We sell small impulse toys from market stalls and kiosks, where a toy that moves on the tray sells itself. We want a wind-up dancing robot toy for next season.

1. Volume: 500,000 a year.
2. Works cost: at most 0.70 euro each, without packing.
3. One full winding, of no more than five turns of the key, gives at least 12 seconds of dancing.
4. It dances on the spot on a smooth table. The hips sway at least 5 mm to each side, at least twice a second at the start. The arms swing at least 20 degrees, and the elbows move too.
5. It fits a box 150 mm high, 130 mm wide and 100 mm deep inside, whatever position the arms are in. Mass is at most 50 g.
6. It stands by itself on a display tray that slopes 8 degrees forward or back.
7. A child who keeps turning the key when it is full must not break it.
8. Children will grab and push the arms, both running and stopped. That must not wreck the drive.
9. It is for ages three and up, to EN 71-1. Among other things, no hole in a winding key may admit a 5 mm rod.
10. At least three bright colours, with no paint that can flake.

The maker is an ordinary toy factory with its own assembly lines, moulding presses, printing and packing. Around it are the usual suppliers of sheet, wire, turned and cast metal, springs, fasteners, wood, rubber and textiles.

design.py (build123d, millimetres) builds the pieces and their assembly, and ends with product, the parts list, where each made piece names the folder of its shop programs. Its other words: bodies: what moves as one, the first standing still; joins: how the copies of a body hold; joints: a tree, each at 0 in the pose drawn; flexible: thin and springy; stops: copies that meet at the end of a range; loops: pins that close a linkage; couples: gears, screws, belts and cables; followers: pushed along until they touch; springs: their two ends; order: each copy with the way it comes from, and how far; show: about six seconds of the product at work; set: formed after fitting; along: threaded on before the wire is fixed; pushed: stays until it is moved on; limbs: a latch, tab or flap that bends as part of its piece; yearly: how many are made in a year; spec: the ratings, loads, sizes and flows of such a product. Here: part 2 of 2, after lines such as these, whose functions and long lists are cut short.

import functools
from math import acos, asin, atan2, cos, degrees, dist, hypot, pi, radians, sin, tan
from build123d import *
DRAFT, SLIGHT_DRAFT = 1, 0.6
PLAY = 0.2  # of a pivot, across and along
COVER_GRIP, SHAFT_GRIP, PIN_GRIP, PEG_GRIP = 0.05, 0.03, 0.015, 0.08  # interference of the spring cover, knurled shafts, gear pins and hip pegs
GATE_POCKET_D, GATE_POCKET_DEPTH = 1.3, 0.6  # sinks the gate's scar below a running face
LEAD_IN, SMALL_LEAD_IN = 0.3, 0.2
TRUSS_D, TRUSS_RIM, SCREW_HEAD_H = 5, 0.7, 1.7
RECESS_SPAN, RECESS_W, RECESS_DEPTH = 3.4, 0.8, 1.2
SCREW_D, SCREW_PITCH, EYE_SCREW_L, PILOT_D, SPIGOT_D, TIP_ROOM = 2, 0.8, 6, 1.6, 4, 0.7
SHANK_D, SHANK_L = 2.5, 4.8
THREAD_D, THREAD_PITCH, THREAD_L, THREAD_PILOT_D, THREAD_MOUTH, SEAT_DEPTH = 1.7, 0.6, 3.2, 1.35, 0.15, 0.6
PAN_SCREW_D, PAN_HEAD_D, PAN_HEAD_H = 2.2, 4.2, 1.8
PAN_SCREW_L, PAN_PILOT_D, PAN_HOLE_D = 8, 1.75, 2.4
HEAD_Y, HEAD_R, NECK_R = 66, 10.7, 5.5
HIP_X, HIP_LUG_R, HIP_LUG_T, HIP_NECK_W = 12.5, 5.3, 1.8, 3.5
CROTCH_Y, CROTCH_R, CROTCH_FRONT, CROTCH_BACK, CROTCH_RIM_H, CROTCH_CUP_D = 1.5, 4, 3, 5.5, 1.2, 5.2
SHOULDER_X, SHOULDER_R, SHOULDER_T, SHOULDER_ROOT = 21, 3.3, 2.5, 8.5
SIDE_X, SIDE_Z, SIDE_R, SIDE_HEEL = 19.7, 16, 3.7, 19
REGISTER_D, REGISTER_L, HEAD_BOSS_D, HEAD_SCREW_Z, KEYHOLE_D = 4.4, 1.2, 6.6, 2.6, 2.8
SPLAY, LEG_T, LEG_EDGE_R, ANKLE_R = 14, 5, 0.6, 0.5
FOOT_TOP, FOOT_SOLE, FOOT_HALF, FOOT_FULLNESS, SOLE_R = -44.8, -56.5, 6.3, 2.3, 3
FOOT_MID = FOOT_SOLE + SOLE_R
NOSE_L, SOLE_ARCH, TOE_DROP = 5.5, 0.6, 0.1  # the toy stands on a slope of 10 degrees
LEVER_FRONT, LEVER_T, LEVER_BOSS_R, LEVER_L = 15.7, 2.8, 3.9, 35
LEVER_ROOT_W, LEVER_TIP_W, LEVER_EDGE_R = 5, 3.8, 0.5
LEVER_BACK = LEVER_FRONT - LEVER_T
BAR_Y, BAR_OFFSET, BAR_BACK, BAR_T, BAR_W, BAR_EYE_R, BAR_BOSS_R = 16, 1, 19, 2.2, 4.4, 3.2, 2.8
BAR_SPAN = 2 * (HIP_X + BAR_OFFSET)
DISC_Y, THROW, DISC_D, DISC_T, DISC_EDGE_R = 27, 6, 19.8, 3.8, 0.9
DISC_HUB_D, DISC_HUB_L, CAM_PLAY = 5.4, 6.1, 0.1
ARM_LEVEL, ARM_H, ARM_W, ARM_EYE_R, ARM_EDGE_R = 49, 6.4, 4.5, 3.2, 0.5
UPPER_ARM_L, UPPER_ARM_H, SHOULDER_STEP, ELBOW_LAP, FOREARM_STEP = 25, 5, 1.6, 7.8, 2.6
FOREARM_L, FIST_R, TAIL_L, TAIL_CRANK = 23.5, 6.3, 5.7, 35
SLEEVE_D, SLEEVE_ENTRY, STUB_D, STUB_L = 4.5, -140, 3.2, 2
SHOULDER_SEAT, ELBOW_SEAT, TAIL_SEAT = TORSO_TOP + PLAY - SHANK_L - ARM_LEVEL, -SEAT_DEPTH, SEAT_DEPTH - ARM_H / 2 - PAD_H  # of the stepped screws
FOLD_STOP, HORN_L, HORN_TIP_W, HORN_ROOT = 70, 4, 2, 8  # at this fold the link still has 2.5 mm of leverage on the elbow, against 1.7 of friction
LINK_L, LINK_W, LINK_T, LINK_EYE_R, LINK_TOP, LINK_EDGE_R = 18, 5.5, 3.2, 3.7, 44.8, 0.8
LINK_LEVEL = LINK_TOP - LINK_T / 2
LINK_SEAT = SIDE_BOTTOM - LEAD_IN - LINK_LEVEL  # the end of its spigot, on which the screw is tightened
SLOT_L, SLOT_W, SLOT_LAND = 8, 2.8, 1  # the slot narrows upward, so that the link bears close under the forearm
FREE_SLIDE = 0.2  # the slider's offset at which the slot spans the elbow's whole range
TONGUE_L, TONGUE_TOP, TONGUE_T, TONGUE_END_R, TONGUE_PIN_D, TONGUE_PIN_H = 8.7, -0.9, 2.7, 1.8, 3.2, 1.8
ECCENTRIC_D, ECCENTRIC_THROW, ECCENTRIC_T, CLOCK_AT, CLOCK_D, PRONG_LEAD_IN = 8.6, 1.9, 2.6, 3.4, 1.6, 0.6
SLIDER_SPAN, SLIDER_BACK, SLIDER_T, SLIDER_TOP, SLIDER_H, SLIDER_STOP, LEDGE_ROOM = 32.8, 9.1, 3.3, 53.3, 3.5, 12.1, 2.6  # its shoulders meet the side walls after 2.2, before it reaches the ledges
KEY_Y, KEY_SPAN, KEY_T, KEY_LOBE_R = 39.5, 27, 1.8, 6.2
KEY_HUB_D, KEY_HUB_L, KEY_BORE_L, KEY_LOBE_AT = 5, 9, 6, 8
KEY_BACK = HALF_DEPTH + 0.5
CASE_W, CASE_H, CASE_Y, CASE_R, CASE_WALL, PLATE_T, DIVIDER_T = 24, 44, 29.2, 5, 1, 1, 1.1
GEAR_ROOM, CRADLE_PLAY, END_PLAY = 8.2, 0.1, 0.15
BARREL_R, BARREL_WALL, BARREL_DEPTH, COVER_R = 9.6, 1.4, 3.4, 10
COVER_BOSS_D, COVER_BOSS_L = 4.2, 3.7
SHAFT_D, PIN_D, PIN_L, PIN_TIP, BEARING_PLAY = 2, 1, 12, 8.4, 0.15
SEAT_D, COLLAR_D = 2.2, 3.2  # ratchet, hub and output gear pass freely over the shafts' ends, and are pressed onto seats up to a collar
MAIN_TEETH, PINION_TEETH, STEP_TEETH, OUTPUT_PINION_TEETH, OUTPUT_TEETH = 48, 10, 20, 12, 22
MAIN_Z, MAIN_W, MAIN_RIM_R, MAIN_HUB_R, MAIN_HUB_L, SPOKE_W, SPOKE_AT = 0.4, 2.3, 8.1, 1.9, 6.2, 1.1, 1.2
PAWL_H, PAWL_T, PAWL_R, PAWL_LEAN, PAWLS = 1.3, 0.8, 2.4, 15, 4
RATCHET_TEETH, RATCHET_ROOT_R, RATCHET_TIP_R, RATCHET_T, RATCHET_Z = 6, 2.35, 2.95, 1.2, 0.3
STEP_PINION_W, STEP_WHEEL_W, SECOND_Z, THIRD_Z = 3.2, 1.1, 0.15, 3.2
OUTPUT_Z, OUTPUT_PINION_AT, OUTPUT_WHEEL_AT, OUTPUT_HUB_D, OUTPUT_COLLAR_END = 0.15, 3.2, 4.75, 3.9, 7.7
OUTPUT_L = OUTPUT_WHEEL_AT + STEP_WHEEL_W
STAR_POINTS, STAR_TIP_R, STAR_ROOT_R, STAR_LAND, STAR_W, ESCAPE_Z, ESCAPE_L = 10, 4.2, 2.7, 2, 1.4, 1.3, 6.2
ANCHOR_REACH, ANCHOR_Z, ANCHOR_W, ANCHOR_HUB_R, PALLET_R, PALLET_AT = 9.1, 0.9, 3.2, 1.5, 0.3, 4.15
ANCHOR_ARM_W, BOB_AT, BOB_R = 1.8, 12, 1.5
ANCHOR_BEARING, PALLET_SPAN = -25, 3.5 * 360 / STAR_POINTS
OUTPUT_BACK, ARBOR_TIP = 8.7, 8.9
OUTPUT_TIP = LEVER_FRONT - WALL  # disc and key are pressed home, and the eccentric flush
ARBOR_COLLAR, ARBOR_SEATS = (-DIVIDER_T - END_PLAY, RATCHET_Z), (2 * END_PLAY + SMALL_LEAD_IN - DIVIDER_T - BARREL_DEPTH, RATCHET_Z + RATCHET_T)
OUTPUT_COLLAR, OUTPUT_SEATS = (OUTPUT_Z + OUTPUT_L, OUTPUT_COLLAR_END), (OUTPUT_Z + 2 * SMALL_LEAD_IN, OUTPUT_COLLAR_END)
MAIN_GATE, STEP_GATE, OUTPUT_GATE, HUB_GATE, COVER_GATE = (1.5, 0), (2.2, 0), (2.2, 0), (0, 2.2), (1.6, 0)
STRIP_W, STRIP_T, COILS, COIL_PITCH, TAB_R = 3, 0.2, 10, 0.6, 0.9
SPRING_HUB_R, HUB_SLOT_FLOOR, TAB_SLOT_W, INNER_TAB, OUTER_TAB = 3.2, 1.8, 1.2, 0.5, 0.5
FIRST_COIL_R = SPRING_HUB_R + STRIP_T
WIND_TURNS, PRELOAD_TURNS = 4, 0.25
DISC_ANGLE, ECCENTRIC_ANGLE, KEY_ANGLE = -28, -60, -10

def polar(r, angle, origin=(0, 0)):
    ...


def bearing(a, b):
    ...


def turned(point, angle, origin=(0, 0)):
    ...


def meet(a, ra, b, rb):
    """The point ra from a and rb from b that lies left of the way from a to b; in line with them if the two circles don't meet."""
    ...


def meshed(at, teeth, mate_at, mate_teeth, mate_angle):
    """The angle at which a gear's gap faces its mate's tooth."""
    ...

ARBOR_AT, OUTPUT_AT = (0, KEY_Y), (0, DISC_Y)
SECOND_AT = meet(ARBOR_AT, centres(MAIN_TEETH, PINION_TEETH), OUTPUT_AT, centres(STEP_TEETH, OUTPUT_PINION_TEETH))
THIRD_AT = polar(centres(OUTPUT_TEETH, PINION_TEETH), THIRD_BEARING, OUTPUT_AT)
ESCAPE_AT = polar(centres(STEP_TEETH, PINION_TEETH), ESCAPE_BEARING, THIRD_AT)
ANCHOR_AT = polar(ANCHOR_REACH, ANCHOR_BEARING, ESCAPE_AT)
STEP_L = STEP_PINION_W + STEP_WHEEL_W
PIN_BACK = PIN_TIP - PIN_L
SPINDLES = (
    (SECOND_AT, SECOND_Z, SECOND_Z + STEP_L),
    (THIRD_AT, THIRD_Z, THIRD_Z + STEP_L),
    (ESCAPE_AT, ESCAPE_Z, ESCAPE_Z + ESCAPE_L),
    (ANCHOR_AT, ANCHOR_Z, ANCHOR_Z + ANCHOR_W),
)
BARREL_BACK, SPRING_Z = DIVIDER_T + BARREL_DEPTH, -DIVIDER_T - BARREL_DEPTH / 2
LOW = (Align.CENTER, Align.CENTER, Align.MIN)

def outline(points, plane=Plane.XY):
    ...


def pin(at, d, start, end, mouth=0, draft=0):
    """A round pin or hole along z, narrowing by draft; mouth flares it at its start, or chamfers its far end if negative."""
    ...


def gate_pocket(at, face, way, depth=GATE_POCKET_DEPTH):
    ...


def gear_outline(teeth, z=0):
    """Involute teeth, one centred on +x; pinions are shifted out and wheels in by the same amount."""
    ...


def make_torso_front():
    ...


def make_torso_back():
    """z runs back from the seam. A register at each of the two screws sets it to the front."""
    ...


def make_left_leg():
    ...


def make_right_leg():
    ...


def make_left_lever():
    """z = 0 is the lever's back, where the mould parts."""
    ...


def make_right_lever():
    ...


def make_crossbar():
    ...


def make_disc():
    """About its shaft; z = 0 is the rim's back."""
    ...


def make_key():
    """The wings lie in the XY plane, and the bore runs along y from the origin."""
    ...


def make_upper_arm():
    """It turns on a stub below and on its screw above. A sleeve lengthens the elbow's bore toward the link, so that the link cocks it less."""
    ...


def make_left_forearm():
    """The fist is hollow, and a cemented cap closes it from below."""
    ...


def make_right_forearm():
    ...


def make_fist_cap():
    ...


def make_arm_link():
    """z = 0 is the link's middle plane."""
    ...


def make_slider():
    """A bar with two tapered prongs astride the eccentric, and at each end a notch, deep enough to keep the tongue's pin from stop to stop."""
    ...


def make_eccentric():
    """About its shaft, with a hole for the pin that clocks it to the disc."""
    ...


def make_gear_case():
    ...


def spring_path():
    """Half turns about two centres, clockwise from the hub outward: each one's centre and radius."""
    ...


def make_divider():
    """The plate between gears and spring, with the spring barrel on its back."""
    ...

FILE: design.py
def make_spring_cover():
    with BuildPart() as cover:
        add(pin((0, 0), 2 * COVER_R + COVER_GRIP, PLATE_T, 0, -SMALL_LEAD_IN, DRAFT))
        add(pin((0, 0), COVER_BOSS_D, PLATE_T, PLATE_T + COVER_BOSS_L, draft=SLIGHT_DRAFT))
        add(pin((0, 0), SHAFT_D + BEARING_PLAY, 0, PLATE_T + COVER_BOSS_L, LEAD_IN), mode=Mode.SUBTRACT)
        add(gate_pocket(COVER_GATE, PLATE_T + COVER_BOSS_L, -1), mode=Mode.SUBTRACT)
    return cover.part


def make_mainspring():
    """From the tab in the hub, through the coils, to the nose in the barrel wall."""
    turns = spring_path()
    last = turns[-1][1]
    nose = last + TAB_R
    with BuildPart() as spring:
        with BuildSketch():
            with BuildLine():
                for side in (-STRIP_T / 2, STRIP_T / 2):
                    Line((TAB_R + side, TAB_R - FIRST_COIL_R + INNER_TAB), (TAB_R + side, TAB_R - FIRST_COIL_R))
                    CenterArc((0, TAB_R - FIRST_COIL_R), TAB_R + side, 0, -90)
                    for k, (centre, r) in enumerate(turns):
                        CenterArc(centre, r + side, -90 - 180 * k, -180)
                    CenterArc((0, nose), TAB_R - side, -90, 90)
                    Line((TAB_R - side, nose), (TAB_R - side, nose + OUTER_TAB))
                Line(*[(TAB_R + side, TAB_R - FIRST_COIL_R + INNER_TAB) for side in (-STRIP_T / 2, STRIP_T / 2)])
                Line(*[(TAB_R + side, nose + OUTER_TAB) for side in (-STRIP_T / 2, STRIP_T / 2)])
            make_face()
        extrude(amount=STRIP_W / 2, both=True)
    return spring.part


def make_spring_hub():
    edge = TAB_R - STRIP_T / 2
    with BuildPart() as hub:
        with BuildSketch():
            Circle(SPRING_HUB_R)
            with BuildLine():
                Polyline((edge, TAB_R - FIRST_COIL_R), (edge, -HUB_SLOT_FLOOR), (edge + TAB_SLOT_W, -HUB_SLOT_FLOOR), (edge + TAB_SLOT_W, -SPRING_HUB_R - 1), (0, -SPRING_HUB_R - 1), (0, TAB_R - FIRST_COIL_R - edge))
                RadiusArc((0, TAB_R - FIRST_COIL_R - edge), (edge, TAB_R - FIRST_COIL_R), -edge)
            make_face(mode=Mode.SUBTRACT)
        extrude(amount=BARREL_DEPTH - 2 * END_PLAY)
        add(pin((0, 0), SEAT_D - SHAFT_GRIP, BARREL_DEPTH - 2 * END_PLAY, 0, SMALL_LEAD_IN), mode=Mode.SUBTRACT)
        add(gate_pocket(HUB_GATE, 0, 1), mode=Mode.SUBTRACT)
    return hub.part


def shaft_profile(back, tip, seats, collar):
    """Radius and z from the rear end to the tip: chamfered ends, a cone that leads onto each seat, and the collar."""
    r, seat, rim = SHAFT_D / 2, SEAT_D / 2, COLLAR_D / 2
    behind = [(r, seats[0] - SMALL_LEAD_IN), (seat, seats[0]), (seat, collar[0])]
    ahead = [(seat, collar[1]), (seat, seats[1]), (r, seats[1] + SMALL_LEAD_IN)] if seats[1] > collar[1] else [(r, collar[1])]
    return [(0, back), (r - LEAD_IN, back), (r, back + LEAD_IN), *behind, (rim, collar[0]), (rim, collar[1]), *ahead, (r, tip - LEAD_IN), (r - LEAD_IN, tip), (0, tip)]


def arbor_profile():
    return shaft_profile(-KEY_BACK - KEY_BORE_L, ARBOR_TIP, ARBOR_SEATS, ARBOR_COLLAR)


def output_shaft_profile():
    return shaft_profile(-OUTPUT_BACK, OUTPUT_TIP, OUTPUT_SEATS, OUTPUT_COLLAR)


def make_arbor():
    """The ratchet sits before the collar and the spring hub behind it; knurled under both, and under the key."""
    with BuildPart() as arbor:
        revolve(outline(arbor_profile(), Plane.XZ), Axis.Z)
    return arbor.part


def make_output_shaft():
    """The gear sits behind the collar, which runs against the case; knurled under eccentric, gear and disc."""
    with BuildPart() as shaft:
        revolve(outline(output_shaft_profile(), Plane.XZ), Axis.Z)
    return shaft.part


def ratchet_points():
    """Teeth that drive clockwise: a radial face, a short land and a ramp down to the root."""
    points = []
    for a in (k * 360 / RATCHET_TEETH for k in range(RATCHET_TEETH)):
        points += [polar(RATCHET_ROOT_R, a), polar(RATCHET_TIP_R, a), polar(RATCHET_TIP_R, a + 4), polar(RATCHET_ROOT_R, a + 28), polar(RATCHET_ROOT_R, a + 44)]
    return points


def make_ratchet():
    with BuildPart() as ratchet:
        extrude(outline(ratchet_points()), RATCHET_T, dir=(0, 0, 1))
        Hole((SEAT_D - SHAFT_GRIP) / 2)
    return ratchet.part


def pawl_points():
    tip, heel = (PAWL_R, -0.05), (PAWL_R + PAWL_T, -0.05)
    return [tip, polar(MAIN_RIM_R - 0.4, PAWL_LEAN - 90, tip), polar(MAIN_RIM_R - 0.7, PAWL_LEAN - 90, heel), heel]


def make_main_wheel():
    """Rim, four spokes to the hub in front, and behind them four pawls for the ratchet."""
    with BuildPart() as wheel:
        extrude(gear_outline(MAIN_TEETH), MAIN_W)
        Hole(MAIN_RIM_R)
        with BuildSketch():
            with PolarLocations(0, PAWLS):
                add(outline(pawl_points()))
        extrude(amount=PAWL_H)
        with BuildSketch(Plane.XY.offset(PAWL_H)):
            with PolarLocations(0, PAWLS):
                with Locations((SPOKE_AT, 0)):
                    Rectangle(SPOKE_W, MAIN_RIM_R + 0.3, align=(Align.CENTER, Align.MAX))
        extrude(amount=MAIN_W - PAWL_H)
        add(pin((0, 0), 2 * MAIN_HUB_R, PAWL_H, MAIN_HUB_L))
        add(pin((0, 0), SHAFT_D + BEARING_PLAY, PAWL_H, MAIN_HUB_L, SMALL_LEAD_IN), mode=Mode.SUBTRACT)
        add(gate_pocket(MAIN_GATE, MAIN_HUB_L, -1), mode=Mode.SUBTRACT)
    return wheel.part


def pin_bore(length):
    return pin((0, 0), PIN_D + BEARING_PLAY, 0, length, SMALL_LEAD_IN)


def make_step_gear():
    with BuildPart() as gear:
        extrude(gear_outline(PINION_TEETH), STEP_PINION_W)
        extrude(gear_outline(STEP_TEETH, STEP_PINION_W), STEP_WHEEL_W)
        add(gate_pocket(STEP_GATE, STEP_L, -1, GATE_POCKET_DEPTH / 2), mode=Mode.SUBTRACT)
        add(pin_bore(STEP_L), mode=Mode.SUBTRACT)
    return gear.part


def make_output_gear():
    with BuildPart() as gear:
        extrude(gear_outline(OUTPUT_PINION_TEETH, OUTPUT_PINION_AT), OUTPUT_WHEEL_AT - OUTPUT_PINION_AT)
        extrude(gear_outline(OUTPUT_TEETH, OUTPUT_WHEEL_AT), STEP_WHEEL_W)
        add(pin((0, 0), OUTPUT_HUB_D, OUTPUT_WHEEL_AT, 0, draft=SLIGHT_DRAFT))
        add(gate_pocket(OUTPUT_GATE, OUTPUT_L, -1, GATE_POCKET_DEPTH / 2), mode=Mode.SUBTRACT)
        add(pin((0, 0), SEAT_D - SHAFT_GRIP, OUTPUT_L, 0, SMALL_LEAD_IN), mode=Mode.SUBTRACT)
    return gear.part


def star_points():
    step = 360 / STAR_POINTS
    return [polar(r, k * step + a) for k in range(STAR_POINTS) for r, a in ((STAR_TIP_R, -STAR_LAND / 2), (STAR_TIP_R, STAR_LAND / 2), (STAR_ROOT_R, step / 2))]


def make_escape_wheel():
    with BuildPart() as wheel:
        extrude(outline(star_points()), STAR_W, dir=(0, 0, 1))
        extrude(gear_outline(PINION_TEETH, STAR_W), ESCAPE_L - STAR_W)
        add(pin_bore(ESCAPE_L), mode=Mode.SUBTRACT)
    return wheel.part


def anchor_outline():
    """Two round-nosed pallets, three and a half teeth apart, on arms; one runs on to a bob, whose inertia governs the speed."""
    wheel, out, flank, length = (0, ANCHOR_REACH), PALLET_SPAN / 2 - 90, 15, 1.9
    nose, elbow = polar(PALLET_AT, out, wheel), polar(PALLET_AT + length, out, wheel)
    edges = [polar(PALLET_R, out + side * (90 + flank), nose) for side in (1, -1)]
    with BuildSketch() as sketch:
        with BuildLine():
            Polyline(edges[0], polar(length, out + flank, edges[0]), polar(length, out - flank, edges[1]), edges[1])
            ThreePointArc(edges[1], polar(-PALLET_R, out, nose), edges[0])
        make_face()
        SlotCenterPoint((elbow[0] / 2, elbow[1] / 2), elbow, ANCHOR_ARM_W)
        mirror(about=Plane.YZ)
        bob = polar(BOB_AT, 180 - bearing((0, 0), elbow))
        SlotCenterPoint((bob[0] / 2, bob[1] / 2), bob, ANCHOR_ARM_W)
        with Locations(bob):
            Circle(BOB_R)
        Circle(ANCHOR_HUB_R)
    return sketch.sketch


def make_anchor():
    with BuildPart() as anchor:
        extrude(anchor_outline(), ANCHOR_W, dir=(0, 0, 1))
        add(pin_bore(ANCHOR_W), mode=Mode.SUBTRACT)
    return anchor.part


# ---------------------------------------------------------------- bought

def make_gear_pin():
    with BuildPart() as dowel:
        Cylinder(PIN_D / 2, PIN_L, align=LOW)
        chamfer(dowel.edges().filter_by(GeomType.CIRCLE), 0.1)
    return dowel.part


def cross_recessed(profile, top, crown):
    """A screw from its half profile; the head is domed from the crown, a point on its rim, up to the top."""
    with BuildPart() as screw:
        with BuildSketch(Plane.XZ):
            with BuildLine():
                Polyline((0, top), *profile, crown)
                TangentArc((0, top), crown, tangent=(1, 0))
            make_face()
        revolve(axis=Axis.Z)
        floor = top - RECESS_DEPTH
        for plane in (Plane.XZ, Plane.YZ):
            wing = outline([(-RECESS_SPAN / 2, top), (-RECESS_SPAN / 4, floor), (RECESS_SPAN / 4, floor), (RECESS_SPAN / 2, top)], plane)
            extrude(wing, RECESS_W / 2, both=True, mode=Mode.SUBTRACT)
        with Locations((0, 0, floor)):
            Cone(0.3, 0.9, RECESS_DEPTH, align=LOW, mode=Mode.SUBTRACT)
    return screw.part


def truss_screw(d, length, shank=()):
    r = d / 2
    profile = [(0, -length), (r - LEAD_IN, -length), (r, LEAD_IN - length), *(shank or [(r, 0)]), (TRUSS_D / 2 - SMALL_LEAD_IN, 0), (TRUSS_D / 2, SMALL_LEAD_IN)]
    return cross_recessed(profile, SCREW_HEAD_H, (TRUSS_D / 2, TRUSS_RIM))


def make_eye_screw():
    return truss_screw(SCREW_D, EYE_SCREW_L)


def make_stepped_screw():
    return truss_screw(THREAD_D, SHANK_L + THREAD_L, [(THREAD_D / 2, -SHANK_L), (SHANK_D / 2, -SHANK_L), (SHANK_D / 2, 0)])


def make_torso_screw():
    r = PAN_SCREW_D / 2
    profile = [(0, -PAN_SCREW_L), (0.2, -PAN_SCREW_L), (r, 0.8 * PAN_SCREW_D - PAN_SCREW_L), (r, 0), (PAN_HEAD_D / 2, 0)]
    return cross_recessed(profile, PAN_HEAD_H, (PAN_HEAD_D / 2, 1))


# ---------------------------------------------------------------- the pose

LEFT_HIP, RIGHT_HIP = (HIP_X, 0), (-HIP_X, 0)
LEVER_TAPER = degrees(atan2(LEVER_ROOT_W - LEVER_TIP_W, 2 * LEVER_L))


def levers(disc_angle):
    """Both levers' angles with the disc against the left one, and the crossbar's two pivots."""
    centre = polar(THROW, disc_angle, OUTPUT_AT)
    left = bearing(LEFT_HIP, centre) - degrees(asin((DISC_D / 2 + CAM_PLAY + LEVER_ROOT_W / 2) / dist(LEFT_HIP, centre))) - 90 + LEVER_TAPER
    left_pivot = turned((BAR_OFFSET, BAR_Y), left, LEFT_HIP)
    right_pivot = meet(RIGHT_HIP, hypot(BAR_OFFSET, BAR_Y), left_pivot, BAR_SPAN)
    return left, bearing(RIGHT_HIP, right_pivot) - bearing((0, 0), (-BAR_OFFSET, BAR_Y)), left_pivot, right_pivot


def stance(disc_angle):
    """The torso's lean, and the centre of the left sole's inner edge, with both soles on the floor."""
    left, right, *_ = levers(disc_angle)
    left_sole = turned((SOLE_R - FOOT_HALF, FOOT_MID), left + SPLAY, LEFT_HIP)
    right_sole = turned((FOOT_HALF - SOLE_R, FOOT_MID), right - SPLAY, RIGHT_HIP)
    lean = -bearing(right_sole, left_sole)
    return lean, turned(left_sole, lean)


LEFT_LEVER, RIGHT_LEVER, LEFT_BAR_AT, RIGHT_BAR_AT = levers(DISC_ANGLE)
LEAN, LEFT_SOLE = stance(DISC_ANGLE)
HIP_HEIGHT = SOLE_R + TOE_DROP - LEFT_SOLE[1]
PLAN = Location((0, 0, HIP_HEIGHT), (0, -LEAN, 0))
FRONT = PLAN * Location((0, 0, 0), (90, 0, 0))


def face_on(at, z, angle=0, flipped=False):
    return FRONT * Location((*at, z), (0, 0, angle)) * Location((0, 0, 0), (0, 180 * flipped, 0))


def level(at, z, angle=0, flipped=False):
    return PLAN * Location((*at, z), (0, 0, angle)) * Location((0, 0, 0), (180 * flipped, 0, 0))


SLIDE = polar(ECCENTRIC_THROW, ECCENTRIC_ANGLE)[0]


class Arm:
    """Pivots and headings of one arm in plan, as the slider sets them; side is 1 for the left, -1 for the right."""

    def __init__(self, side, slide=SLIDE):
        shoulder, lug_at = (SHOULDER_X, 0), (SIDE_X, -SIDE_Z)
        outward = degrees(asin((SHOULDER_X - SLIDER_SPAN / 2 - side * slide) / TONGUE_L))
        elbow = polar(UPPER_ARM_L, outward - 90, shoulder)
        tail = meet(lug_at, LINK_L, elbow, TAIL_L)
        self.upper, self.fore = side * outward - 90, side * (bearing(tail, elbow) + TAIL_CRANK + 90) - 90
        self.shoulder, self.lug, self.elbow, self.tail = ((side * x, y) for x, y in (shoulder, lug_at, elbow, tail))
        self.tongue = polar(-TONGUE_L, self.upper, self.shoulder)
        self.fist = polar(FOREARM_L, self.fore, self.elbow)
        self.link = bearing(self.lug, self.tail)
        self.fold = (side * (self.upper - self.fore) + 180) % 360 - 180


LEFT, RIGHT = Arm(1), Arm(-1)
ESCAPE_ANGLE = ANCHOR_BEARING
THIRD_ANGLE = meshed(THIRD_AT, STEP_TEETH, ESCAPE_AT, PINION_TEETH, ESCAPE_ANGLE)
OUTPUT_ANGLE = meshed(OUTPUT_AT, OUTPUT_TEETH, THIRD_AT, PINION_TEETH, THIRD_ANGLE)
SECOND_ANGLE = meshed(SECOND_AT, STEP_TEETH, OUTPUT_AT, OUTPUT_PINION_TEETH, OUTPUT_ANGLE)
MAIN_ANGLE = meshed(ARBOR_AT, MAIN_TEETH, SECOND_AT, PINION_TEETH, SECOND_ANGLE)
BAR_MIDDLE = polar(BAR_SPAN / 2, bearing(RIGHT_BAR_AT, LEFT_BAR_AT), RIGHT_BAR_AT)

if __name__ == "__main__":
    torso_front, torso_back = make_torso_front(), make_torso_back()
    left_leg, right_leg, left_lever, right_lever = make_left_leg(), make_right_leg(), make_left_lever(), make_right_lever()
    crossbar, disc, key = make_crossbar(), make_disc(), make_key()
    upper_arm, left_forearm, right_forearm = make_upper_arm(), make_left_forearm(), make_right_forearm()
    fist_cap, arm_link = make_fist_cap(), make_arm_link()
    slider, eccentric = make_slider(), make_eccentric()
    case, divider, spring_cover = make_gear_case(), make_divider(), make_spring_cover()
    mainspring, spring_hub, arbor, ratchet = make_mainspring(), make_spring_hub(), make_arbor(), make_ratchet()
    main_wheel, step_gear, output_gear, output_shaft = make_main_wheel(), make_step_gear(), make_output_gear(), make_output_shaft()
    escape_wheel, anchor, gear_pin = make_escape_wheel(), make_anchor(), make_gear_pin()
    eye_screw, elbow_screw, shoulder_screw = make_eye_screw(), make_stepped_screw(), make_stepped_screw()
    torso_screw = make_torso_screw()
    assembly = Compound(children=[
        face_on((0, 0), 0) * torso_front,  # Torso front-1
        face_on((0, 0), 0, flipped=True) * torso_back,  # Torso back-1
        PLAN * Location((HIP_X, 0, 0), (0, -LEFT_LEVER - SPLAY, 0)) * left_leg,  # Left leg-1
        PLAN * Location((-HIP_X, 0, 0), (0, -RIGHT_LEVER + SPLAY, 0)) * right_leg,  # Right leg-1
        face_on(LEFT_HIP, LEVER_BACK, LEFT_LEVER) * left_lever,  # Left lever-1
        face_on(RIGHT_HIP, LEVER_BACK, RIGHT_LEVER) * right_lever,  # Right lever-1
        face_on(BAR_MIDDLE, BAR_BACK, bearing(RIGHT_BAR_AT, LEFT_BAR_AT)) * crossbar,  # Crossbar-1
        face_on(OUTPUT_AT, LEVER_FRONT - DISC_T, DISC_ANGLE) * disc,  # Disc-1
        face_on(ARBOR_AT, -KEY_BACK, KEY_ANGLE) * Location((0, 0, 0), (-90, 0, 0)) * key,  # Key-1
        level(LEFT.shoulder, ARM_LEVEL, LEFT.upper) * upper_arm,  # Upper arm-1
        level(RIGHT.shoulder, ARM_LEVEL, RIGHT.upper) * upper_arm,  # Upper arm-2
        level(LEFT.elbow, ARM_LEVEL, LEFT.fore) * left_forearm,  # Left forearm-1
        level(RIGHT.elbow, ARM_LEVEL, RIGHT.fore) * right_forearm,  # Right forearm-1
        level(LEFT.fist, ARM_LEVEL, LEFT.fore) * fist_cap,  # Fist cap-1
        level(RIGHT.fist, ARM_LEVEL, RIGHT.fore) * fist_cap,  # Fist cap-2
        level(LEFT.lug, LINK_LEVEL, LEFT.link) * arm_link,  # Arm link-1
        level(RIGHT.lug, LINK_LEVEL, RIGHT.link) * arm_link,  # Arm link-2
        face_on((SLIDE, 0), -SLIDER_BACK) * slider,  # Slider-1
        face_on(OUTPUT_AT, -OUTPUT_BACK, ECCENTRIC_ANGLE) * eccentric,  # Eccentric-1
        face_on((0, 0), 0) * case,  # Gear case-1
        face_on((0, 0), 0) * divider,  # Divider-1
        face_on(ARBOR_AT, -BARREL_BACK, flipped=True) * spring_cover,  # Spring cover-1
        face_on(ARBOR_AT, SPRING_Z) * mainspring,  # Mainspring-1
        face_on(ARBOR_AT, END_PLAY - BARREL_BACK) * spring_hub,  # Spring hub-1
        face_on(ARBOR_AT, 0) * arbor,  # Arbor-1
        face_on(ARBOR_AT, RATCHET_Z, MAIN_ANGLE) * ratchet,  # Ratchet-1
        face_on(ARBOR_AT, MAIN_Z, MAIN_ANGLE) * main_wheel,  # Main wheel-1
        face_on(SECOND_AT, SECOND_Z, SECOND_ANGLE) * step_gear,  # Step gear-1
        face_on(THIRD_AT, THIRD_Z, THIRD_ANGLE) * step_gear,  # Step gear-2
        face_on(OUTPUT_AT, OUTPUT_Z, OUTPUT_ANGLE) * output_gear,  # Output gear-1
        face_on(OUTPUT_AT, 0) * output_shaft,  # Output shaft-1
        face_on(ESCAPE_AT, ESCAPE_Z, ESCAPE_ANGLE) * escape_wheel,  # Escape wheel-1
        face_on(ANCHOR_AT, ANCHOR_Z, ANCHOR_BEARING + 90) * anchor,  # Anchor-1
        *[face_on(at, PIN_BACK) * gear_pin for at, _, _ in SPINDLES],  # Gear pin
        face_on((0, CROTCH_Y), CROTCH_FRONT, 20) * torso_screw,  # Torso screw-1
        face_on((0, HEAD_Y), -HEAD_SCREW_Z, flipped=True) * torso_screw,  # Torso screw-2
        face_on(LEFT_BAR_AT, BAR_BACK + BAR_T + PLAY, 35) * eye_screw,  # Eye screw-1
        face_on(RIGHT_BAR_AT, BAR_BACK + BAR_T + PLAY, 10) * eye_screw,  # Eye screw-2
        level(LEFT.lug, LINK_LEVEL + LINK_SEAT, flipped=True) * eye_screw,  # Eye screw-3
        level(RIGHT.lug, LINK_LEVEL + LINK_SEAT, flipped=True) * eye_screw,  # Eye screw-4
        level(LEFT.elbow, ARM_LEVEL + ELBOW_SEAT + SHANK_L) * elbow_screw,  # Elbow screw-1
        level(RIGHT.elbow, ARM_LEVEL + ELBOW_SEAT + SHANK_L) * elbow_screw,  # Elbow screw-2
        level(LEFT.tail, ARM_LEVEL + TAIL_SEAT - SHANK_L, flipped=True) * elbow_screw,  # Elbow screw-3
        level(RIGHT.tail, ARM_LEVEL + TAIL_SEAT - SHANK_L, flipped=True) * elbow_screw,  # Elbow screw-4
        level(LEFT.shoulder, ARM_LEVEL + SHOULDER_SEAT + SHANK_L) * shoulder_screw,  # Shoulder screw-1
        level(RIGHT.shoulder, ARM_LEVEL + SHOULDER_SEAT + SHANK_L) * shoulder_screw,  # Shoulder screw-2
    ])


def xyz(place):
    return [round(v, 4) for v in place.position]


def way(frame, direction):
    return [round(v, 5) for v in (frame * Location(direction)).position - frame.position]


def moulded(name, colour, material="ABS"):
    return name, {"folder": name.lower().replace(" ", "_"), "material": material, "finish": colour + " plastic"}


def pivot_screw(name, d, pitch, start, length):
    return {"bought": name, "material": "steel", "finish": "nickel",
            "threads": [{"male": True, "d": d, "pitch": -pitch, "from": [0, 0, -start], "to": [0, 0, -start - length]}]}


def hinge(name, on, moves, place, axis, **more):
    return {"name": name, "type": "hinge", "on": on, "moves": moves, "at": xyz(place), "axis": axis, **more}


def put(*copies, side, travel=15):
    return {"put": list(copies), "from": side, "travel": travel}


AHEAD, BEHIND, ABOVE, BELOW = [0, -1, 0], [0, 1, 0], way(PLAN, (0, 0, 1)), way(PLAN, (0, 0, -1))
GREEN, RED, YELLOW, BLUE, PALE = "#4cc62c", "#dc2f2b", "#f4c20d", "#2c4a94", "#d9d2bc"
ACETAL = "acetal (POM)"
STEPPED_SCREW = pivot_screw(f"stepped cross-recessed truss-head tapping screw {THREAD_D} x {THREAD_L}, shank {SHANK_D} x {SHANK_L}", THREAD_D, THREAD_PITCH, SHANK_L, THREAD_L)
PINS = [f"Gear pin-{k + 1}" for k in range(len(SPINDLES))]
ARMS = (("left", LEFT), ("right", RIGHT))
RATIO = MAIN_TEETH / PINION_TEETH * STEP_TEETH / OUTPUT_PINION_TEETH


def elbow_range(arm):
    return [round(fold - arm.fold, 1) for fold in (0, FOLD_STOP)]


def arm_joints(side, arm, outward, inward, sign):
    """The slider drives the shoulder. Near mid stroke, the elbow flops from stop to stop within the link's slot."""
    mid_stroke = round((degrees(acos(-sign * FREE_SLIDE / ECCENTRIC_THROW)) + ECCENTRIC_ANGLE) / RATIO, 2)
    return [
        hinge(f"{side} shoulder", "torso", f"{side} upper arm", level(arm.shoulder, ARM_LEVEL), outward),
        hinge(f"{side} elbow", f"{side} upper arm", f"{side} forearm", level(arm.elbow, ARM_LEVEL), inward, range=elbow_range(arm), after={"run": mid_stroke}),
        hinge(f"{side} link", "torso", f"{side} link", level(arm.lug, LINK_LEVEL), outward),
    ]


def forearm_way(arm, side):
    """Off the elbow's sleeve, along its channel."""
    return way(PLAN, (*polar(-1, arm.fore + side * SLEEVE_ENTRY), 0))


def pawl_limb(k):
    turn, (tip, root, _, _) = k * 360 / PAWLS, pawl_points()
    corners = [turned(p, turn) for p in ((tip[0] - 0.1, 0.1), (tip[0] + 2.4, root[1] + 1.2))]
    hinge_at = turned(polar(6.6, PAWL_LEAN - 90, (tip[0] + PAWL_T / 2, 0)), turn + MAIN_ANGLE, ARBOR_AT)
    return {"name": f"pawl {k + 1}", "of": "Main wheel-1", "at": xyz(face_on(hinge_at, MAIN_Z + PAWL_H / 2)), "axis": BEHIND, "range": [0, 5.5],
            "box": [[*map(min, *corners), -0.1], [*map(max, *corners), PAWL_H + 0.02]]}


def stroke(k):
    """Half a turn of the disc, to an end of the slider's stroke: one arm flops straight as the other folds."""
    left, right = (FOLD_STOP * ((k + side) % 2) for side in (1, 0))
    return {"move": {"run": (180 * k + ECCENTRIC_ANGLE) / RATIO, "left elbow": round(left - LEFT.fold, 1), "right elbow": round(right - RIGHT.fold, 1)}, "seconds": 0.3, "steady": True}


product = {
    "name": "Wind-up dancing robot toy",
    "yearly": 500000,
    "pieces": {
        **dict(moulded(name, GREEN) for name in ("Torso front", "Torso back", "Disc")),
        **dict(moulded(name, RED) for name in ("Left leg", "Right leg", "Left lever", "Right lever", "Crossbar")),
        **dict(moulded(name, YELLOW) for name in ("Upper arm", "Left forearm", "Right forearm", "Fist cap", "Arm link")),
        **dict([moulded("Key", BLUE)]),
        **dict(moulded(name, PALE) for name in ("Divider", "Spring cover")),
        "Gear case": {**moulded("Gear case", PALE)[1], "set": True},
        **dict(moulded(name, "white", ACETAL) for name in ("Main wheel", "Output gear", "Escape wheel", "Spring hub")),
        **dict([moulded("Slider", GREEN, ACETAL)]),
        **dict(moulded(name, "black", "PA6") for name in ("Step gear", "Anchor", "Eccentric")),
        "Mainspring": {"folder": "mainspring", "material": "spring steel", "finish": "steel", "flexible": True},
        "Ratchet": {"folder": "ratchet", "material": "steel DC01", "finish": "zinc steel"},
        "Arbor": {"folder": "arbor", "material": "cold-heading steel C10C", "finish": "nickel"},
        "Output shaft": {"folder": "output_shaft", "material": "cold-heading steel C10C", "finish": "nickel"},
        "Gear pin": {"bought": f"ISO2338 {PIN_D}x{PIN_L}"},
        "Torso screw": {"bought": f"TAPPING {PAN_SCREW_D}x{PAN_SCREW_L}", "finish": "nickel"},
        "Eye screw": pivot_screw(f"cross-recessed truss-head tapping screw TB {SCREW_D} x {EYE_SCREW_L}, blunt", SCREW_D, SCREW_PITCH, 0, EYE_SCREW_L),
        "Elbow screw": STEPPED_SCREW,
        "Shoulder screw": STEPPED_SCREW,
    },

    "bodies": {
        "left leg": ["Left leg-1", "Left lever-1", "Eye screw-1"],
        "torso": ["Torso front-1", "Torso back-1", "Torso screw-1", "Torso screw-2", "Gear case-1", "Divider-1", "Spring cover-1", "Mainspring-1", *PINS],
        "arbor": ["Arbor-1", "Ratchet-1", "Spring hub-1", "Key-1"],
        "main wheel": ["Main wheel-1"],
        "second gear": ["Step gear-1"],
        "output": ["Output shaft-1", "Output gear-1", "Disc-1", "Eccentric-1"],
        "slider": ["Slider-1"],
        "third gear": ["Step gear-2"],
        "escape wheel": ["Escape wheel-1"],
        "anchor": ["Anchor-1"],
        "right leg": ["Right leg-1", "Right lever-1", "Eye screw-2"],
        "crossbar": ["Crossbar-1"],
        "left upper arm": ["Upper arm-1", "Shoulder screw-1"],
        "right upper arm": ["Upper arm-2", "Shoulder screw-2"],
        "left forearm": ["Left forearm-1", "Fist cap-1", "Elbow screw-1", "Elbow screw-3"],
        "right forearm": ["Right forearm-1", "Fist cap-2", "Elbow screw-2", "Elbow screw-4"],
        "left link": ["Arm link-1", "Eye screw-3"],
        "right link": ["Arm link-2", "Eye screw-4"],
    },
    "joins": [
        ["Gear case-1", "Divider-1", "stake"],
        ["Spring cover-1", "Divider-1", "press"],  # until the torso is shut, whose back then keeps it in
        *([copy, "Divider-1", "press"] for copy in PINS),  # each is then trapped between two blind holes
        *([copy, "Arbor-1", "press"] for copy in ("Ratchet-1", "Spring hub-1", "Key-1")),  # on knurls
        *([copy, "Output shaft-1", "press"] for copy in ("Output gear-1", "Disc-1", "Eccentric-1")),  # on knurls
        ["Left lever-1", "Left leg-1", "press"], ["Right lever-1", "Right leg-1", "press"],  # keyed by a flat
        ["Fist cap-1", "Left forearm-1", "glue"], ["Fist cap-2", "Right forearm-1", "glue"],  # solvent cement
    ],
    "joints": [  # the one spring turns them all; there is no controller
        hinge("left hip", "left leg", "torso", face_on(LEFT_HIP, 0), BEHIND),
        hinge("run", "torso", "main wheel", face_on(ARBOR_AT, MAIN_Z), BEHIND),  # one way, and only as far as the key was wound
        hinge("wind", "main wheel", "arbor", face_on(ARBOR_AT, MAIN_Z), AHEAD, range=[0, 360 * WIND_TURNS]),  # one way, over the pawls; past full wind the spring slips in its barrel
        hinge("second gear", "torso", "second gear", face_on(SECOND_AT, SECOND_Z), BEHIND),
        hinge("disc", "torso", "output", face_on(OUTPUT_AT, OUTPUT_Z), BEHIND),
        hinge("third gear", "torso", "third gear", face_on(THIRD_AT, THIRD_Z), BEHIND),
        hinge("escape wheel", "torso", "escape wheel", face_on(ESCAPE_AT, ESCAPE_Z), BEHIND),
        hinge("anchor", "torso", "anchor", face_on(ANCHOR_AT, ANCHOR_Z), BEHIND),
        hinge("right hip", "torso", "right leg", face_on(RIGHT_HIP, 0), BEHIND),
        hinge("crossbar", "right leg", "crossbar", face_on(RIGHT_BAR_AT, BAR_BACK), BEHIND),
        {"name": "slider", "type": "slide", "on": "torso", "moves": "slider", "at": xyz(face_on((SLIDE, SLIDER_TOP - SLIDER_H / 2), SLIDER_T / 2 - SLIDER_BACK)), "axis": way(PLAN, (1, 0, 0))},
        *arm_joints("left", LEFT, ABOVE, BELOW, 1),
        *arm_joints("right", RIGHT, BELOW, ABOVE, -1),
    ],
    "stops": [{"joint": f"{side} elbow", "at": end, "between": [f"{side.title()} forearm-1", f"Upper arm-{k}"]} for k, (side, arm) in enumerate(ARMS, 1) for end in elbow_range(arm)],
    "loops": [
        {"between": ["left leg", "output"], "type": "slot", "at": xyz(face_on(polar(THROW, DISC_ANGLE, OUTPUT_AT), LEVER_BACK + LEVER_T / 2)), "axis": BEHIND,
         "along": way(FRONT, (*polar(1, 90 + LEFT_LEVER - LEVER_TAPER), 0))},
        {"between": ["crossbar", "left leg"], "at": xyz(face_on(LEFT_BAR_AT, BAR_BACK)), "axis": BEHIND},
        {"between": ["slider", "output"], "type": "slot", "at": xyz(face_on(polar(ECCENTRIC_THROW, ECCENTRIC_ANGLE, OUTPUT_AT), ECCENTRIC_T / 2 - OUTPUT_BACK)), "axis": BEHIND, "along": ABOVE},
        *({"between": ["slider", f"{side} upper arm"], "type": "slot", "at": xyz(level(arm.tongue, ARM_LEVEL + TONGUE_TOP + TONGUE_PIN_H / 2)), "axis": ABOVE, "along": BEHIND} for side, arm in ARMS),
        *({"between": [f"{side} link", f"{side} forearm"], "type": "slot", "at": xyz(level(arm.tail, LINK_TOP - SLOT_LAND / 2)), "axis": ABOVE,
           "along": way(PLAN, (*polar(1, arm.link), 0))} for side, arm in ARMS),
    ],
    "couples": [
        {"follows": "second gear", "drive": "run", "ratio": -MAIN_TEETH / PINION_TEETH, "between": ["Step gear-1", "Main wheel-1"]},
        {"follows": "disc", "drive": "second gear", "ratio": -STEP_TEETH / OUTPUT_PINION_TEETH, "between": ["Output gear-1", "Step gear-1"]},
        {"follows": "third gear", "drive": "disc", "ratio": -OUTPUT_TEETH / PINION_TEETH, "between": ["Step gear-2", "Output gear-1"]},
        {"follows": "escape wheel", "drive": "third gear", "ratio": -STEP_TEETH / PINION_TEETH, "between": ["Escape wheel-1", "Step gear-2"]},
    ],
    "followers": [
        {"joint": "anchor", "between": ["Anchor-1", "Escape wheel-1"], "pushed": True},
        *({"joint": f"pawl {k + 1}", "between": [f"pawl {k + 1}", "Ratchet-1"], "toward": -1} for k in range(PAWLS)),
    ],
    "springs": [{"copy": "Mainspring-1", "from": ["torso", xyz(face_on((TAB_R, KEY_Y + BARREL_R + BARREL_WALL / 2), SPRING_Z))],
                 "to": ["arbor", xyz(face_on((TAB_R, KEY_Y - FIRST_COIL_R + TAB_R), SPRING_Z))]}],
    "limbs": [pawl_limb(k) for k in range(PAWLS)],
    "order": [
        {"group": "arbor", "steps": [{"put": ["Arbor-1"]}, put("Ratchet-1", side=AHEAD)]},
        {"group": "output", "steps": [{"put": ["Output shaft-1"]}, put("Output gear-1", side=BEHIND)]},
        {"group": "motor", "steps": [
            {"put": ["Divider-1"]},
            put(*PINS, side=AHEAD),
            *(put(copy, side=AHEAD, travel=30) for copy in ("@arbor", "Main wheel-1", "Anchor-1", "Escape wheel-1", "Step gear-1", "@output", "Step gear-2", "Gear case-1")),
            *(put(copy, side=BEHIND, travel=25) for copy in ("Spring hub-1", "Mainspring-1", "Spring cover-1", "Eccentric-1"))]},
        {"group": "left forearm", "steps": [{"put": ["Left forearm-1"]}, put("Fist cap-1", side=BELOW)]},
        {"group": "right forearm", "steps": [{"put": ["Right forearm-1"]}, put("Fist cap-2", side=BELOW)]},
        {"group": "chest", "steps": [{"put": ["Torso front-1"]}, put("Arm link-1", "Arm link-2", side=ABOVE), put("Eye screw-3", "Eye screw-4", side=BELOW)]},
        {"put": ["Torso back-1"]},
        put("Slider-1", side=AHEAD),
        put("@motor", side=AHEAD, travel=30),
        put("Key-1", side=BEHIND),  # while the anvil still reaches the arbor's tip
        put("Upper arm-1", "Upper arm-2", side=AHEAD, travel=30),
        put("Left leg-1", "Right leg-1", side=AHEAD, travel=25),
        put("@chest", side=AHEAD, travel=35),
        put("Torso screw-1", side=AHEAD),
        put("Torso screw-2", side=BEHIND, travel=20),
        put("Left lever-1", "Right lever-1", side=AHEAD, travel=20),  # against anvils on the legs' stubs
        put("Disc-1", side=AHEAD),  # against the anvil in the back's slot
        put("Crossbar-1", side=AHEAD),
        put("Eye screw-1", "Eye screw-2", side=AHEAD),
        put("Shoulder screw-1", "Shoulder screw-2", side=ABOVE),
        put("@left forearm", side=forearm_way(LEFT, 1)),
        put("@right forearm", side=forearm_way(RIGHT, -1)),
        put("Elbow screw-1", "Elbow screw-2", side=ABOVE),
        put("Elbow screw-3", "Elbow screw-4", side=BELOW),
    ],
    "show": [
        {"move": {"wind": 720}, "seconds": 2},
        *(stroke(k) for k in range(1, 15)),
    ],
    "spec": {"size": [None, None, 132], "grams": 38},
}
